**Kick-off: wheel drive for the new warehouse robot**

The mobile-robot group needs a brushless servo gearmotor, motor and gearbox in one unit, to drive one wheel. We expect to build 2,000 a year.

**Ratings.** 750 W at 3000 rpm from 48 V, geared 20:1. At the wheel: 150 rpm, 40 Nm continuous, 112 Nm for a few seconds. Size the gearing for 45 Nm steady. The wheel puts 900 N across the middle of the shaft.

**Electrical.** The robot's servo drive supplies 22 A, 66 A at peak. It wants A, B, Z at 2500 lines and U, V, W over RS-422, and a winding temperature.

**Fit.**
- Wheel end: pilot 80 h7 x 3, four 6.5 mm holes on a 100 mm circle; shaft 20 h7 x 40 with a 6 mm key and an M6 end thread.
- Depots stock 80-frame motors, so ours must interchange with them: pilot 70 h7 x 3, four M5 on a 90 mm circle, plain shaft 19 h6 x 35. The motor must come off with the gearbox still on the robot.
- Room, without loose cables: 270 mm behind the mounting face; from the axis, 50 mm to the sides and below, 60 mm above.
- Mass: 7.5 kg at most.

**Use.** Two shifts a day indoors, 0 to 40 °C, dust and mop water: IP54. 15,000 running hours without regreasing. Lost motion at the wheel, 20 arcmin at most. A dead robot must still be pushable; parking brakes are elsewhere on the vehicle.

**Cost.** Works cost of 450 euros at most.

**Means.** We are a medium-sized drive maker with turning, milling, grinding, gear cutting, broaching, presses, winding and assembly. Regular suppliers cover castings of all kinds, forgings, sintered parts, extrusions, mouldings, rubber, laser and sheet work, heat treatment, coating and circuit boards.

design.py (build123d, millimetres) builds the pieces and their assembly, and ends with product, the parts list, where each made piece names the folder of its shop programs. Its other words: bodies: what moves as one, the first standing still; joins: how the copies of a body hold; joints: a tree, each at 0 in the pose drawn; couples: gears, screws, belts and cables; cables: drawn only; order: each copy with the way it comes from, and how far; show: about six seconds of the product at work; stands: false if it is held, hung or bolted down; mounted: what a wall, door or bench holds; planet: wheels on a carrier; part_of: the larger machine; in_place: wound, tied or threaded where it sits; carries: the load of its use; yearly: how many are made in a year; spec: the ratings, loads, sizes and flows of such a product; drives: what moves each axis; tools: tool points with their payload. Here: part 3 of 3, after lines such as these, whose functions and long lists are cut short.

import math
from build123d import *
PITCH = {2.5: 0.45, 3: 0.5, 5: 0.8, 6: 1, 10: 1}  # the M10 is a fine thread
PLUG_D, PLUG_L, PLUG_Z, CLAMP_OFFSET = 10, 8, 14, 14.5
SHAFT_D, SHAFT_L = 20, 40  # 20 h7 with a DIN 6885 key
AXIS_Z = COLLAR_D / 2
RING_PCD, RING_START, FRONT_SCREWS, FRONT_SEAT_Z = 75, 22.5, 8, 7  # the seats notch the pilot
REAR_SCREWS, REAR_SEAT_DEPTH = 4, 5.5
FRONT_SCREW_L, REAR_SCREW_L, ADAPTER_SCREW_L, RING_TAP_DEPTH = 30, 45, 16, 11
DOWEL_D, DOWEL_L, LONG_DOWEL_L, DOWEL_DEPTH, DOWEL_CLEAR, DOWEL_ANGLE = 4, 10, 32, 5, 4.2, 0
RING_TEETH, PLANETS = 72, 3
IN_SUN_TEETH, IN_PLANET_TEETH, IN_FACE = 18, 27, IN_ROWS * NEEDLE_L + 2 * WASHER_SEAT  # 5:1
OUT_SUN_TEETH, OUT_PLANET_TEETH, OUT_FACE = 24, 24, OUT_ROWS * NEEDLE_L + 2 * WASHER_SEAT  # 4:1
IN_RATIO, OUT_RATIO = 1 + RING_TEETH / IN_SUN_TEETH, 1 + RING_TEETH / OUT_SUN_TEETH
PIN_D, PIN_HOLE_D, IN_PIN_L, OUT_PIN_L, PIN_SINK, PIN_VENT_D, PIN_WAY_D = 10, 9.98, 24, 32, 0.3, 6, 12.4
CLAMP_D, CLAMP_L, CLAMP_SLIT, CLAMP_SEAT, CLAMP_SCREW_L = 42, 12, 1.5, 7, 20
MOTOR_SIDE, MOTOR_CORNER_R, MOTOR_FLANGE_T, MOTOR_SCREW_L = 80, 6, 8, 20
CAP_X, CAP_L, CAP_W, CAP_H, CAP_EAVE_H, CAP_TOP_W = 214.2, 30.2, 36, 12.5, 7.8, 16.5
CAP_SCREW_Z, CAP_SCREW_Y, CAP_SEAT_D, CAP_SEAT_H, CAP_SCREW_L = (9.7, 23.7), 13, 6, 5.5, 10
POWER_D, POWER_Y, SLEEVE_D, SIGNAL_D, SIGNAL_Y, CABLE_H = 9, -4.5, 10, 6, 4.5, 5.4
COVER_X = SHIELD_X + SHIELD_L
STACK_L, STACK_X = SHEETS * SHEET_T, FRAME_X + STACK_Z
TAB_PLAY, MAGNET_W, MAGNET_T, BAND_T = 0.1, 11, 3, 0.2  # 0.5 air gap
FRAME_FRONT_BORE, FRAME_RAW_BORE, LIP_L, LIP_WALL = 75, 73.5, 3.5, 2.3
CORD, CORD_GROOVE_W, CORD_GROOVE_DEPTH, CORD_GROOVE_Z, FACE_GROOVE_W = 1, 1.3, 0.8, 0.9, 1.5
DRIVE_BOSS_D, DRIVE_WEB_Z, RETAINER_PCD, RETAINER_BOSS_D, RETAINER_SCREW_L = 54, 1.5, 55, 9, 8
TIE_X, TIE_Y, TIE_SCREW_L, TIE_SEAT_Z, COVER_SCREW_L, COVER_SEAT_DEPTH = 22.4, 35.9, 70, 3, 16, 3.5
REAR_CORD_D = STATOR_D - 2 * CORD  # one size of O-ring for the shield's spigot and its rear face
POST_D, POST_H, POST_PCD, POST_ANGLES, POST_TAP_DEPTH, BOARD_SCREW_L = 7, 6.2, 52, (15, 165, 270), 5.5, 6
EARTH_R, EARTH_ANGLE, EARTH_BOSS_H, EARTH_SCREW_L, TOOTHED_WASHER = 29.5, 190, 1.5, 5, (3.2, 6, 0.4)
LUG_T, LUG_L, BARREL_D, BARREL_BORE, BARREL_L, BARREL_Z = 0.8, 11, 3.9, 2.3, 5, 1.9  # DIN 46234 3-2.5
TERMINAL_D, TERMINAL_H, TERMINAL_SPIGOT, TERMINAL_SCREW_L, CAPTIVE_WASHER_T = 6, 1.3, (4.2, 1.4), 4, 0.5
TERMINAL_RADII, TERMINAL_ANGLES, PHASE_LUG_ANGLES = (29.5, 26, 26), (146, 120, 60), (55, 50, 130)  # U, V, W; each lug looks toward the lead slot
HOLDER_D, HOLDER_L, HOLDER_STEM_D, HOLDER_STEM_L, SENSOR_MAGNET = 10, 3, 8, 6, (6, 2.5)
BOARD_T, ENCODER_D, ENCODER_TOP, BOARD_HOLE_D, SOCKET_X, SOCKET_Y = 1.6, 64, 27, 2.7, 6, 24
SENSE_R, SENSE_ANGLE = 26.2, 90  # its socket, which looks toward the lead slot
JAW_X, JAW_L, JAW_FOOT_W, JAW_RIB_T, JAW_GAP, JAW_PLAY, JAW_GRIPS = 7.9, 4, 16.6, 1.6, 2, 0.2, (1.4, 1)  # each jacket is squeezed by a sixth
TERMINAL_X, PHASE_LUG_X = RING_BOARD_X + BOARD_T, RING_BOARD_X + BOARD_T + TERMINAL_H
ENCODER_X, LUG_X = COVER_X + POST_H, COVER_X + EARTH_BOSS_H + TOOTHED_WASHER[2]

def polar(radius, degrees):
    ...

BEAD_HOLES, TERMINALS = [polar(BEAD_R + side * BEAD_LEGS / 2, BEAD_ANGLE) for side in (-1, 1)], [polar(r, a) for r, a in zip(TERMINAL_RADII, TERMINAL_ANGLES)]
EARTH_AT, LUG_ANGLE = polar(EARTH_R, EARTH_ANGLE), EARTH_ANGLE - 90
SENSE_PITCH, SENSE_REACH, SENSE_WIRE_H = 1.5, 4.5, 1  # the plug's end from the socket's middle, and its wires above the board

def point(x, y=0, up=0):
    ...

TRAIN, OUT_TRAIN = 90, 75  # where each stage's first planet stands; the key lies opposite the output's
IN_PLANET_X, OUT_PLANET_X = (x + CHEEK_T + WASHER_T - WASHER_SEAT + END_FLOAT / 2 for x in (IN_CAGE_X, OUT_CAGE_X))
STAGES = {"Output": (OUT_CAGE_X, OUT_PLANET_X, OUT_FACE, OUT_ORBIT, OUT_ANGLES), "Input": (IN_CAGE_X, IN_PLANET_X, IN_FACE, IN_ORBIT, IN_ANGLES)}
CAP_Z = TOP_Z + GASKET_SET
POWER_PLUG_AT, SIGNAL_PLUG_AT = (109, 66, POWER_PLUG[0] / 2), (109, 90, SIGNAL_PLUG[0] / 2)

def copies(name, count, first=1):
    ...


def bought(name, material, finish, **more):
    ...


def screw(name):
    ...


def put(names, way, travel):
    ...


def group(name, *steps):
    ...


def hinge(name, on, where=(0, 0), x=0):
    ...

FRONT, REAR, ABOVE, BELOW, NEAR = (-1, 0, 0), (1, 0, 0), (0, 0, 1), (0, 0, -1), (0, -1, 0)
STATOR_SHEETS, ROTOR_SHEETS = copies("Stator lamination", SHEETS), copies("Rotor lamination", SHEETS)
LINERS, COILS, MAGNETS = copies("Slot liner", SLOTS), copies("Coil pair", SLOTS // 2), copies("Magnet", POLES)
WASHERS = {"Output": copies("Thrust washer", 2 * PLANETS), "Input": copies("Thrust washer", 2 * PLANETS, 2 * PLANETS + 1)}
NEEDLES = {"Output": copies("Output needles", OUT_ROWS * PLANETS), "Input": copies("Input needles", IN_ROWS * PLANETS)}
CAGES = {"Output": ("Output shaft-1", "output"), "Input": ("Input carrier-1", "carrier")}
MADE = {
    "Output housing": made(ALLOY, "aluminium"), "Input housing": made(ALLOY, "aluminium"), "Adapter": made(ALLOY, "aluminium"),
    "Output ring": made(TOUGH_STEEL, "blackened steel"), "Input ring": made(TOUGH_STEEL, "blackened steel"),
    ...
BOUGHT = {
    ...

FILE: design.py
    "Input bearing outer": bought("ball bearing 6006-2Z, 30 x 55 x 13", "bearing steel 100Cr6", "steel", grams=76),
    "Cage bearing inner": bought("ball bearing 16008, 40 x 68 x 9", "bearing steel 100Cr6", "steel", grams=45),
    "Cage bearing outer": bought("ball bearing 16008, 40 x 68 x 9", "bearing steel 100Cr6", "steel", grams=80),
    "Output needles": bought("needle roller bearing, cage assembly K 10 x 13 x 10, two to a planet", "bearing steel 100Cr6", "steel", grams=1.6),
    "Input needles": bought("needle roller bearing, cage assembly K 10 x 13 x 10", "bearing steel 100Cr6", "steel", grams=1.6),
    "Output pin": bought(f"hardened and ground dowel pin DIN 6325 10 x {OUT_PIN_L}", "bearing steel 100Cr6", "steel"),
    "Input pin": bought(f"hardened and ground dowel pin DIN 6325 10 x {IN_PIN_L}", "bearing steel 100Cr6", "steel"),
    "Dowel": {"bought": f"ISO2338 {DOWEL_D}x{DOWEL_L}"}, "Long dowel": {"bought": f"ISO2338 {DOWEL_D}x{LONG_DOWEL_L}"},
    "Spring pin": bought("slotted spring pin ISO 8752 3 x 10", "spring steel", "blackened steel"),
    "Stator pin": bought("slotted spring pin ISO 8752 2 x 4", "spring steel", "blackened steel"),
    "Key": bought("parallel key DIN 6885 A 6 x 6 x 28", "steel C45", "steel"),
    "Output bore circlip": bought("circlip DIN 472 52 x 2", "spring steel", "blackened steel", flexible=True),
    "Input bore circlip": bought("circlip DIN 472 55 x 2", "spring steel", "blackened steel", flexible=True),
    "Output shaft circlip": bought("circlip DIN 471 25 x 1.2", "spring steel", "blackened steel", flexible=True),
    "Cage circlip": bought("circlip DIN 471 40 x 1.75", "spring steel", "blackened steel", flexible=True),
    "Input shaft circlip": bought("circlip DIN 471 30 x 1.5", "spring steel", "blackened steel", flexible=True),
    "Output seal": bought("lip seal TC 24 x 47 x 7 NBR", "rubber NBR", "black rubber", grams=14),
    "Input seal": bought("lip seal DIN 3760 A 35 x 47 x 7 NBR", "rubber NBR", "black rubber", grams=8),
    "Motor seal": bought("lip seal G 20 x 28 x 4 NBR", "rubber NBR", "black rubber", grams=2.5),
    "Front O-ring": {"bought": f"ORING {FRAME_FRONT_BORE - 2 * CORD}x{CORD}"}, "Rear O-ring": {"bought": f"ORING {REAR_CORD_D}x{CORD}"},
    "Wave washer": bought("wave spring washer 28 x 34 x 0.4, free height 2.5", "spring steel", "blackened steel", flexible=True),
    "Spring washer": bought("spring washer DIN 127 B 5", "spring steel", "zinc steel"),
    "Access plug": bought("taper screw plug DIN 906 M10 x 1", "free-cutting steel 11SMnPb30", "chrome",
                          threads=[{"male": True, "d": PLUG_D, "pitch": PITCH[PLUG_D], "from": [0, 0, 0], "to": [0, 0, -PLUG_L]}]),
    # Every screw but the earth's and the terminals' has thread locker, which also seals the holes that go through; on the clamp's it is a dry patch.
    "Front ring screw": screw(f"ISO4762 M5x{FRONT_SCREW_L}"), "Rear ring screw": screw(f"ISO4762 M5x{REAR_SCREW_L}"),
    "Adapter screw": screw(f"ISO4762 M5x{ADAPTER_SCREW_L}"), "Clamp screw": screw(f"ISO4762 M5x{CLAMP_SCREW_L}"),
    "Motor screw": screw(f"ISO4762 M5x{MOTOR_SCREW_L}"), "Bearing cap screw": screw(f"ISO10642 M3x{RETAINER_SCREW_L}"),
    "Tie screw": screw(f"ISO4762 M3x{TIE_SCREW_L}"), "Cover screw": screw(f"ISO4762 M3x{COVER_SCREW_L}"), "Cap screw": screw(f"ISO4762 M3x{CAP_SCREW_L}"),
    "Board screw": {"bought": f"ISO7045 M2.5x{BOARD_SCREW_L}"}, "Earth screw": {"bought": f"ISO7045 M3x{EARTH_SCREW_L}"},
    "Coil pair": bought("enamelled copper winding wire 2 x 0.8, class F, 2 x 17 turns; motor stator 48 V 22 A", "copper", "copper", grams=35),

    "Magnet": bought(f"NdFeB N42SH rotor magnet segment {MAGNET_W} x {MAGNET_T} x {STACK_L:g}", "NdFeB", "chrome", grams=9.2),
    "Rotor band": bought("glass-fibre banding tape 0.2", "glass fibre", "#d8c890 plastic", grams=2.3),
    "Encoder magnet": {"bought": f"MAGNET {SENSOR_MAGNET[0]}x{SENSOR_MAGNET[1]}"},  # magnetised across its diameter
    "Thermistor": bought("NTC thermistor 10 k, sleeved glass bead", "glass", "black plastic", grams=0.1),
    "Earth lug": bought("crimp ring terminal DIN 46234 3-2.5, M3, 2.5 mm2", "copper", "zinc steel"),
    "Phase lug": bought("crimp ring terminal DIN 46234 3-2.5, M3, 2.5 mm2, with a sleeved barrel", "copper", "zinc steel"),
    "Phase terminal": bought("solder-in screw terminal M3, tinned brass, 50 A", "brass C360", "zinc steel",
                             threads=[{"male": False, "d": 3, "pitch": PITCH[3], "from": [0, 0, TERMINAL_H], "to": [0, 0, -TERMINAL_SPIGOT[1]]}]),
    "Terminal screw": bought(f"pan head screw M3 x {TERMINAL_SCREW_L} with captive lock washer", "bolt steel 23MnB4", "zinc steel",
                             threads=[{"male": True, "d": 3, "pitch": PITCH[3], "from": [0, 0, 0], "to": [0, 0, CAPTIVE_WASHER_T - TERMINAL_SCREW_L]}]),
    "Thermistor socket": bought("Molex Pico-Lock 1.5 connector, 2 ways, 2 A, rated to 150 C", "PA6-GF30", "black plastic", grams=0.1),
    "Thermistor plug": bought("Molex Pico-Lock 1.5 connector, 2 ways, 2 A, rated to 150 C", "PA6-GF30", "black plastic", grams=0.1),
    "Earth washer": bought("toothed lock washer DIN 6797 A 3.2", "spring steel", "zinc steel"),
    "Encoder socket": bought("JST GH connector, 14 ways, 1 A", "PA6", "white plastic", grams=0.5),
    "Encoder plug": bought("JST GH connector, 14 ways, 1 A", "PA6", "white plastic", grams=0.3),
    "Power plug": bought("round power plug, keyed, 4 poles, 30 A steady and 90 A for 3 s, 250 V", "PA6", "black plastic", grams=35),
    "Signal plug": bought("round signal plug, keyed, 17 poles, 1 A", "PA6", "black plastic", grams=22),
}


def planet_steps(stage):
    """Each planet goes into its window with its needle cages, and a washer greased into each recess; the pins follow, to their stops."""
    steps, rows = [], len(NEEDLES[stage]) // PLANETS
    for k, angle in enumerate(STAGES[stage][-1]):
        name = f"{stage.lower()} planet set {k + 1}"
        steps += [group(name, {"put": [f"{stage} planet-{k + 1}"]}, *[put(cage, REAR, 25) for cage in NEEDLES[stage][k * rows:(k + 1) * rows]],
                        put(WASHERS[stage][2 * k], FRONT, 5), put(WASHERS[stage][2 * k + 1], REAR, 5)),
                  put("@" + name, (0, *polar(1, angle)), 30)]
    return steps + [put(copies(f"{stage} pin", PLANETS), REAR, 50)]


# Supply, all from the vehicle's servo drive, which also carries the fuse and the stop circuit:
#   48 V, three phases, 22 A rated and 66 A peak, to be set to 58 A: power plug, 9 mm cable, 2.5 mm2 leads, ring lugs on screw terminals, connection board, six coil pairs in star.
#   Earth: power plug, 9 mm cable, 2.5 mm2 lead, ring lug on a toothed washer on the rear shield.
#   5 V, 0.2 A: signal plug, 6 mm cable, encoder plug, angle chip and two RS-422 drivers (A, B, Z at 2500 lines and U, V, W back to the drive).
#   The 6 mm cable's shield has a pole of its own in the signal plug, and is earthed at the drive.
#   Winding thermistor: a plug on the connection board and two cores of the 6 mm cable, to the drive's temperature input. There is no brake.
OUTLET_UP, JACKET_END = CAP_Z + CABLE_H - AXIS_Z, CAP_X + JAW_X + JAW_L
LEAD_D, LEAD_OFFSET, CORE_D, CORE_PITCH, PIN_PITCH, PINS = 2.2, 1.9, 0.6, 0.7, 1.25, 14  # thin-walled ETFE leads
LEAD_R, SLOT_UP = 3 * LEAD_D, 38
LEAD_X = JACKET_END + LEAD_R
# U, V, W: the angle in the jacket, y and lean in the slot, and the place and direction at the slot's foot
PHASE_LEADS = (("red rubber", 180, -6.8, 0, (point(LEAD_X - 0.7, -11, 32.2), (0, -0.95, -1))),
               ("yellow rubber", 270, -4, 0.25, (point(LEAD_X + 0.2, -4.3, 33.6), (0.25, -0.35, -1))),
               ("blue rubber", 0, 0.8, 0.25, (point(LEAD_X + 0.1, 3.7, 33.7), (0.3, 0.7, -1))))
BUNDLE_X, BUNDLE_Y, BUNDLE_REAR_Y, BUNDLE_UP = LEAD_X - 1, 5.3, 10, 31.4
CORES = [((column - 1.5) * CORE_PITCH, (row - 1.5) * CORE_PITCH) for column in range(4) for row in range(4)]
SENSE_CORES = [CORES[0], CORES[4]]


def into_lug(x, centre, angle):
    return point(x + BARREL_Z, *[c + reach for c, reach in zip(centre, polar(LUG_L, angle))]), (0, *polar(-1, angle))


def cable(d, finish, *ways):
    return {"d": d, "finish": finish, "through": [["frame", place, list(way)] for place, way in ways]}


def out_of_jacket(y, dy, dz):
    return point(JACKET_END, y + dy, OUTLET_UP + dz), REAR


def power_lead(finish, angle, y, lean_y, *ways):
    """From the thick cable's jacket in a quarter turn down into the lead slot, and on."""
    dy, dz = polar(LEAD_OFFSET, angle)
    return cable(LEAD_D, finish, out_of_jacket(POWER_Y, dy, dz), (point(LEAD_X, y, OUTLET_UP + dz - LEAD_R), (0, lean_y, -1)), *ways)


def signal_core(finish, dy, dz, *ways):
    """From the thin cable's jacket down through the lead slot, and on."""
    return cable(CORE_D, finish, out_of_jacket(SIGNAL_Y, dy, dz), (point(BUNDLE_X + dz, BUNDLE_Y + dy, SLOT_UP), (0, 0.6, -1)), *ways)


def encoder_core(pin_number, dy, dz):
    y = SOCKET_X + (pin_number - (PINS - 1) / 2) * PIN_PITCH
    return signal_core("grey rubber", dy, dz, (point(COVER_X, BUNDLE_REAR_Y + dy, BUNDLE_UP + dz - 0.3 * dy), (1, 0.35 + (y - BUNDLE_REAR_Y - dy) / 20, 0.2)),
                       (point(ENCODER_X - 2, y, SOCKET_Y + 4.25), BELOW))


def sense_core(side, dy, dz):
    return signal_core("white rubber", dy, dz, (point(BUNDLE_X + dz, BUNDLE_Y / 2 + side * CORE_PITCH / 2, 34 - side * CORE_PITCH / 2), (0, -1, -0.7)),
                       (point(TERMINAL_X + SENSE_WIRE_H, side * SENSE_PITCH / 2, SENSE_R + SENSE_REACH), BELOW))


CABLES = [
    cable(POWER_D, "black rubber", (point(JACKET_END, POWER_Y, OUTLET_UP), FRONT), (point(CAP_X - 1, POWER_Y, OUTLET_UP), FRONT),
          (point(194, 3.5, 47.5), (-0.75, 0.66, 0)), (point(172, 24, 47), (-0.79, 0.61, -0.03)), (point(154, 47, 39), (-0.35, 0.7, -0.65)),
          (point(149, 63, 2), (-0.2, 0.15, -1)), (list(POWER_PLUG_AT), FRONT)),
    cable(SLEEVE_D, "black rubber", (point(CAP_X, POWER_Y, OUTLET_UP), FRONT), (point(204, POWER_Y + 1.5, 46.8), (-0.93, 0.36, 0.05))),
    cable(SIGNAL_D, "black rubber", (point(JACKET_END, SIGNAL_Y, OUTLET_UP), FRONT), (point(CAP_X - 1, SIGNAL_Y, OUTLET_UP), FRONT),
          (point(198, 11, 46), (-0.75, 0.66, 0)), (point(176, 31, 45.5), (-0.76, 0.64, -0.05)), (point(161, 53, 37), (-0.3, 0.75, -0.6)),
          (point(154, 80, -2), (-0.25, 0.35, -0.9)), (list(SIGNAL_PLUG_AT), FRONT)),
    *[power_lead(*lead, into_lug(PHASE_LUG_X, terminal, angle)) for lead, terminal, angle in zip(PHASE_LEADS, TERMINALS, PHASE_LUG_ANGLES)],
    power_lead("green rubber", 90, -2.4, 0.35, (point(LEAD_X + 0.5, -0.8, 32), (0.45, 0, -1)), (point(COVER_X + 1.1, -7, 23), (0.35, -1, -0.4)),
               (point(LUG_X + BARREL_Z, -27, 15), (0, -0.85, -1)), into_lug(LUG_X, EARTH_AT, LUG_ANGLE)),
    *[encoder_core(k, *place) for k, place in enumerate(place for place in CORES if place not in SENSE_CORES)],
    *[sense_core(side, *place) for side, place in zip((-1, 1), SENSE_CORES)],
]

product = {
    "name": "Brushless servo gearmotor, 750 W, 20:1",
    "yearly": 2000,
    "pieces": {**{name: {"folder": name.lower().replace(" ", "_"), **piece} for name, piece in MADE.items()}, **BOUGHT},
    "bodies": {
        "frame": ["Output housing-1"],
        "output": ["Output shaft-1", "Key-1", "Thrust button-1", "Output shaft circlip-1", "Output bearing inner-1", "Cage bearing inner-1", "Cage circlip-1",
                   *copies("Output pin", PLANETS), *NEEDLES["Output"], *WASHERS["Output"]],
        "carrier": ["Input carrier-1", "Output sun-1", *copies("Input pin", PLANETS), *NEEDLES["Input"], *WASHERS["Input"]],
        "rotor": ["Motor shaft-1", "Input shaft-1", "Input sun-1", "Spring pin-1", "Input bearing inner-1", "Input shaft circlip-1", "Clamp collar-1", "Clamp screw-1",
                  "Drive bearing inner-1", "Tail bearing inner-1", "Rotor band-1", *copies("Balance ring", 2), "Magnet holder-1", "Encoder magnet-1", *ROTOR_SHEETS, *MAGNETS],
        **{f"{stage.lower()} planet {k + 1}": [f"{stage} planet-{k + 1}"] for stage in STAGES for k in range(PLANETS)},
    },
    "joins": [
        ["Dowel-1", "Output housing-1", "press"], ["Dowel-2", "Input housing-1", "press"], ["Long dowel-1", "Output ring-1", "press"],
        ["Output seal-1", "Output housing-1", "press"], ["Input seal-1", "Input housing-1", "press"], ["Motor seal-1", "Front shield-1", "press"],
        ["Output bearing inner-1", "Output shaft-1", "press"], ["Output bearing outer-1", "Output housing-1", "press"],
        ["Cage bearing inner-1", "Output shaft-1", "press"], ["Cage circlip-1", "Output shaft-1", "snap"],
        ["Input bearing inner-1", "Input shaft-1", "press"], ["Drive bearing inner-1", "Motor shaft-1", "press"], ["Tail bearing inner-1", "Motor shaft-1", "press"],
        ["Output bore circlip-1", "Output housing-1", "snap"], ["Output shaft circlip-1", "Output shaft-1", "snap"],
        ["Input bore circlip-1", "Input housing-1", "snap"], ["Input shaft circlip-1", "Input shaft-1", "snap"],
        ["Key-1", "Output shaft-1", "press"], ["Thrust button-1", "Output shaft-1", "press"],
        *[[planet_pin, CAGES[stage][0], "press"] for stage in STAGES for planet_pin in copies(f"{stage} pin", PLANETS)],
        ["Output sun-1", "Input carrier-1", "press"], ["Input sun-1", "Input shaft-1", "press"], ["Spring pin-1", "Clamp collar-1", "press"],
        ["Clamp collar-1", "Input shaft-1", "clamp"], ["Input shaft-1", "Motor shaft-1", "clamp"],
        *[[sheet, "Frame-1", "press"] for sheet in STATOR_SHEETS], ["Stator pin-1", "Frame-1", "press"],
        *[[a, b, "glue"] for stack in (STATOR_SHEETS, ROTOR_SHEETS) for a, b in zip(stack, stack[1:])],
        [ROTOR_SHEETS[0], "Motor shaft-1", "glue"], *[[ring, "Motor shaft-1", "glue"] for ring in copies("Balance ring", 2)],
        ["End insulator-1", STATOR_SHEETS[0], "glue"], ["End insulator-2", STATOR_SHEETS[-1], "glue"],
        *[[slot_liner, COILS[(k + 1) // 2 % len(COILS)], "glue"] for k, slot_liner in enumerate(LINERS)],
        *[[coil, "End insulator-2", "glue"] for coil in COILS], *[[coil, "Connection board-1", "solder"] for coil in COILS],
        *[[part, "Connection board-1", "solder"] for part in ("Thermistor-1", "Thermistor socket-1", *copies("Phase terminal", 3))],
        ["Insulating ring-1", "Rear shield-1", "glue"], ["Nameplate-1", "Frame-1", "glue"],
        *[[pole, "Balance ring-1", "glue"] for pole in MAGNETS], *[["Rotor band-1", pole, "glue"] for pole in MAGNETS],
        ["Magnet holder-1", "Motor shaft-1", "glue"], ["Encoder magnet-1", "Magnet holder-1", "glue"], ["Encoder socket-1", "Encoder board-1", "solder"],
    ],
    "joints": [
        hinge("output", "frame", x=OUT_PLANET_X), hinge("carrier", "frame", x=IN_PLANET_X), hinge("rotor", "frame", x=STACK_X),
        *[hinge(f"{stage.lower()} planet {k + 1}", CAGES[stage][1], polar(orbit, angle), x + face / 2)
          for stage, (_, x, face, orbit, angles) in STAGES.items() for k, angle in enumerate(angles)],
    ],
    "couples": [
        *[{"follows": f"output planet {k + 1}", "drive": "output", "ratio": -RING_TEETH / OUT_PLANET_TEETH, "planet": True,
           "between": [f"Output planet-{k + 1}", "Output ring-1"]} for k in range(PLANETS)],
        {"follows": "carrier", "drive": "output", "ratio": OUT_RATIO, "planet": True, "between": ["Output sun-1", "Output planet-1"]},
        *[{"follows": f"input planet {k + 1}", "drive": "carrier", "ratio": -RING_TEETH / IN_PLANET_TEETH, "planet": True,
           "between": [f"Input planet-{k + 1}", "Input ring-1"]} for k in range(PLANETS)],
        {"follows": "rotor", "drive": "carrier", "ratio": IN_RATIO, "planet": True, "between": ["Input sun-1", "Input planet-1"]},
    ],
    "drives": [{"joint": "output", "by": ["Coil pair-1", "Magnet-1"], "rated": 40, "peak": 112, "speed": 900, "brake": False}],
    "tools": [{"on": "Output shaft-1", "at": point(-SHAFT_L / 2), "payload_kg": 90}],  # the load on the wheel, across the shaft
    "carries": [{"on": ["Output shaft-1"], "newtons": 900}],
    "cables": CABLES,
    # The gears and needles are greased as they go in. Sealant goes on the gearbox's spigots, the motor's flange and the seams under the gasket.
    "order": [
        {"put": ["Output housing-1"]},
        put(["Output bearing outer-1", "Output bearing inner-1"], REAR, 30), put("Output bore circlip-1", REAR, 20),
        group("output stage", {"put": ["Output shaft-1"]}, put("Thrust button-1", REAR, 55), *planet_steps("Output")),
        # A tube through the seal's bore backs the inner ring, so that no press force passes the balls.
        put("@output stage", REAR, 85),
        put("Output shaft circlip-1", FRONT, 50), put("Output seal-1", FRONT, 50),
        put("Dowel-1", REAR, 12), put("Output ring-1", REAR, 55), put(copies("Front ring screw", FRONT_SCREWS), FRONT, 45),
        # The rear bearing is pressed on by its inner ring, with the shaft's end on the anvil; its outer ring slides in the ring's seat.
        put(["Cage bearing outer-1", "Cage bearing inner-1"], REAR, 25), put("Cage circlip-1", REAR, 15), put("Long dowel-1", REAR, 12),
        group("input stage", {"put": ["Input carrier-1"]}, put("Output sun-1", FRONT, 12), *planet_steps("Input")),
        put("@input stage", REAR, 55),
        put("Input ring-1", REAR, 30), put("Wear plate-1", REAR, 10),
        group("input shaft", {"put": ["Input shaft-1"]}, put("Input sun-1", FRONT, 15),
              put(["Input bearing outer-1", "Input bearing inner-1"], FRONT, 40), put("Input shaft circlip-1", FRONT, 30)),
        group("input end", {"put": ["Input housing-1"]}, put("@input shaft", FRONT, 45), put("Input bore circlip-1", FRONT, 30),
              put("Input seal-1", REAR, 25), put("Dowel-2", REAR, 12)),
        put("@input end", REAR, 35), put(copies("Rear ring screw", REAR_SCREWS), REAR, 55),
        # The clamp's screw stays slack until the motor is in, and is then tightened to 8 Nm through the plug's hole.
        group("clamp", {"put": ["Clamp collar-1"]}, put("Clamp screw-1", NEAR, 30)),
        put("@clamp", REAR, 20), put("Spring pin-1", BELOW, 15),
        put("Adapter-1", REAR, 30), put(copies("Adapter screw", 4), REAR, 45),
        group("ring board", {"put": ["Connection board-1"]}, put(copies("Phase terminal", 3), REAR, 5), put(["Thermistor socket-1", "Thermistor plug-1"], REAR, 5)),
        group("stator", {"put": STATOR_SHEETS[:1]}, *[put(sheet, REAR, 3) for sheet in STATOR_SHEETS[1:]], put(LINERS, REAR, 45),
              put("End insulator-1", FRONT, 8), put("End insulator-2", REAR, 8), *[{"put": [coil], "in_place": "wound"} for coil in COILS],
              put("Thermistor-1", REAR, 14), put("@ring board", REAR, 8)),
        # At 180 C the frame's bore is 0.18 larger than the cold pack, which drops in to the shoulder.
        group("wound frame", {"put": ["Frame-1"]}, put("Stator pin-1", ABOVE, 8), put("@stator", REAR, 55)),
        group("rotor core", {"put": ROTOR_SHEETS[:1]}, *[put(sheet, REAR, 3) for sheet in ROTOR_SHEETS[1:]]),
        # The banded rotor is balanced in two planes to G2.5, by spot drilling its brass rings, before the bearings go on.
        group("rotor", {"put": ["Motor shaft-1"]}, put("Balance ring-1", REAR, 60), put("@rotor core", REAR, 60), put(MAGNETS, REAR, 45),
              put("Balance ring-2", REAR, 18), {"put": ["Rotor band-1"], "in_place": "wound"},
              put("Bearing cap-1", FRONT, 60), put(["Drive bearing outer-1", "Drive bearing inner-1"], FRONT, 55),
              put(["Tail bearing outer-1", "Tail bearing inner-1"], REAR, 15), put("Magnet holder-1", REAR, 10), put("Encoder magnet-1", REAR, 5)),
        group("rear end", {"put": ["Rear shield-1"]}, put("Insulating ring-1", FRONT, 12), put("Wave washer-1", FRONT, 16),
              put("Rear O-ring-1", FRONT, 6), put("Rear O-ring-2", REAR, 10)),
        group("encoder", {"put": ["Encoder board-1"]}, put(["Encoder socket-1", "Encoder plug-1"], FRONT, 6)),
        group("outlet", {"put": ["Cable cap-1"]}, put("Grommet-1", BELOW, 14), put("Cable clamp-1", BELOW, 10)),
        # Both cables come with their lugs and plugs on, and with the grommet over their jackets. Lugs and plugs go down through gasket and slot,
        # and are screwed down or latched in the rear shield's window; the encoder's before its board goes on. The steps leave the cables out
        group("motor", {"put": ["Front shield-1"]}, put("Front O-ring-1", REAR, 12), put("@rotor", REAR, 55), put(copies("Bearing cap screw", 3), REAR, 70),
              put("Motor seal-1", FRONT, 40), put("@wound frame", REAR, 80), put("@rear end", REAR, 20), put(copies("Tie screw", 4), REAR, 80),
              put(copies("Phase lug", 3), REAR, 12), put(copies("Terminal screw", 3), REAR, 15),
              put("Earth washer-1", REAR, 10), put("Earth lug-1", REAR, 10), put("Earth screw-1", REAR, 12), put("@encoder", REAR, 10), put(copies("Board screw", 3), REAR, 10),
              put("Rear cover-1", REAR, 15), put(copies("Cover screw", 4), REAR, 25), put("Gasket-1", ABOVE, 5), put("@outlet", ABOVE, 10),
              put(copies("Cap screw", 4), ABOVE, 20), put("Nameplate-1", ABOVE, 5)),
        put("@motor", REAR, 40), put(copies("Spring washer", 4), REAR, 90), put(copies("Motor screw", 4), REAR, 105),
        put("Access plug-1", NEAR, 12), put("Key-1", (0, *polar(-1, OUT_TRAIN)), 8), put(["Power plug-1", "Signal plug-1"], FRONT, 10),
    ],
    "show": [{"move": {"output": 360}, "seconds": 3.5}, {"move": {"output": 0}, "seconds": 2.5}],
    "stands": False,
    "mounted": ["Output housing-1"],
    "part_of": "wheel drive of a mobile robot",
    "spec": {
        "grams": 6900,
        "volts": 48, "watts": 750, "ip": 54,
        "mates": [["Output housing-1", "PCD 100"]],
        "loads": [{"joint": "output", "newton_metres": 45}, {"on": "Output shaft-1", "newtons": 900, "way": [0, 0, 1], "at": point(-SHAFT_L / 2)}],
    },
}
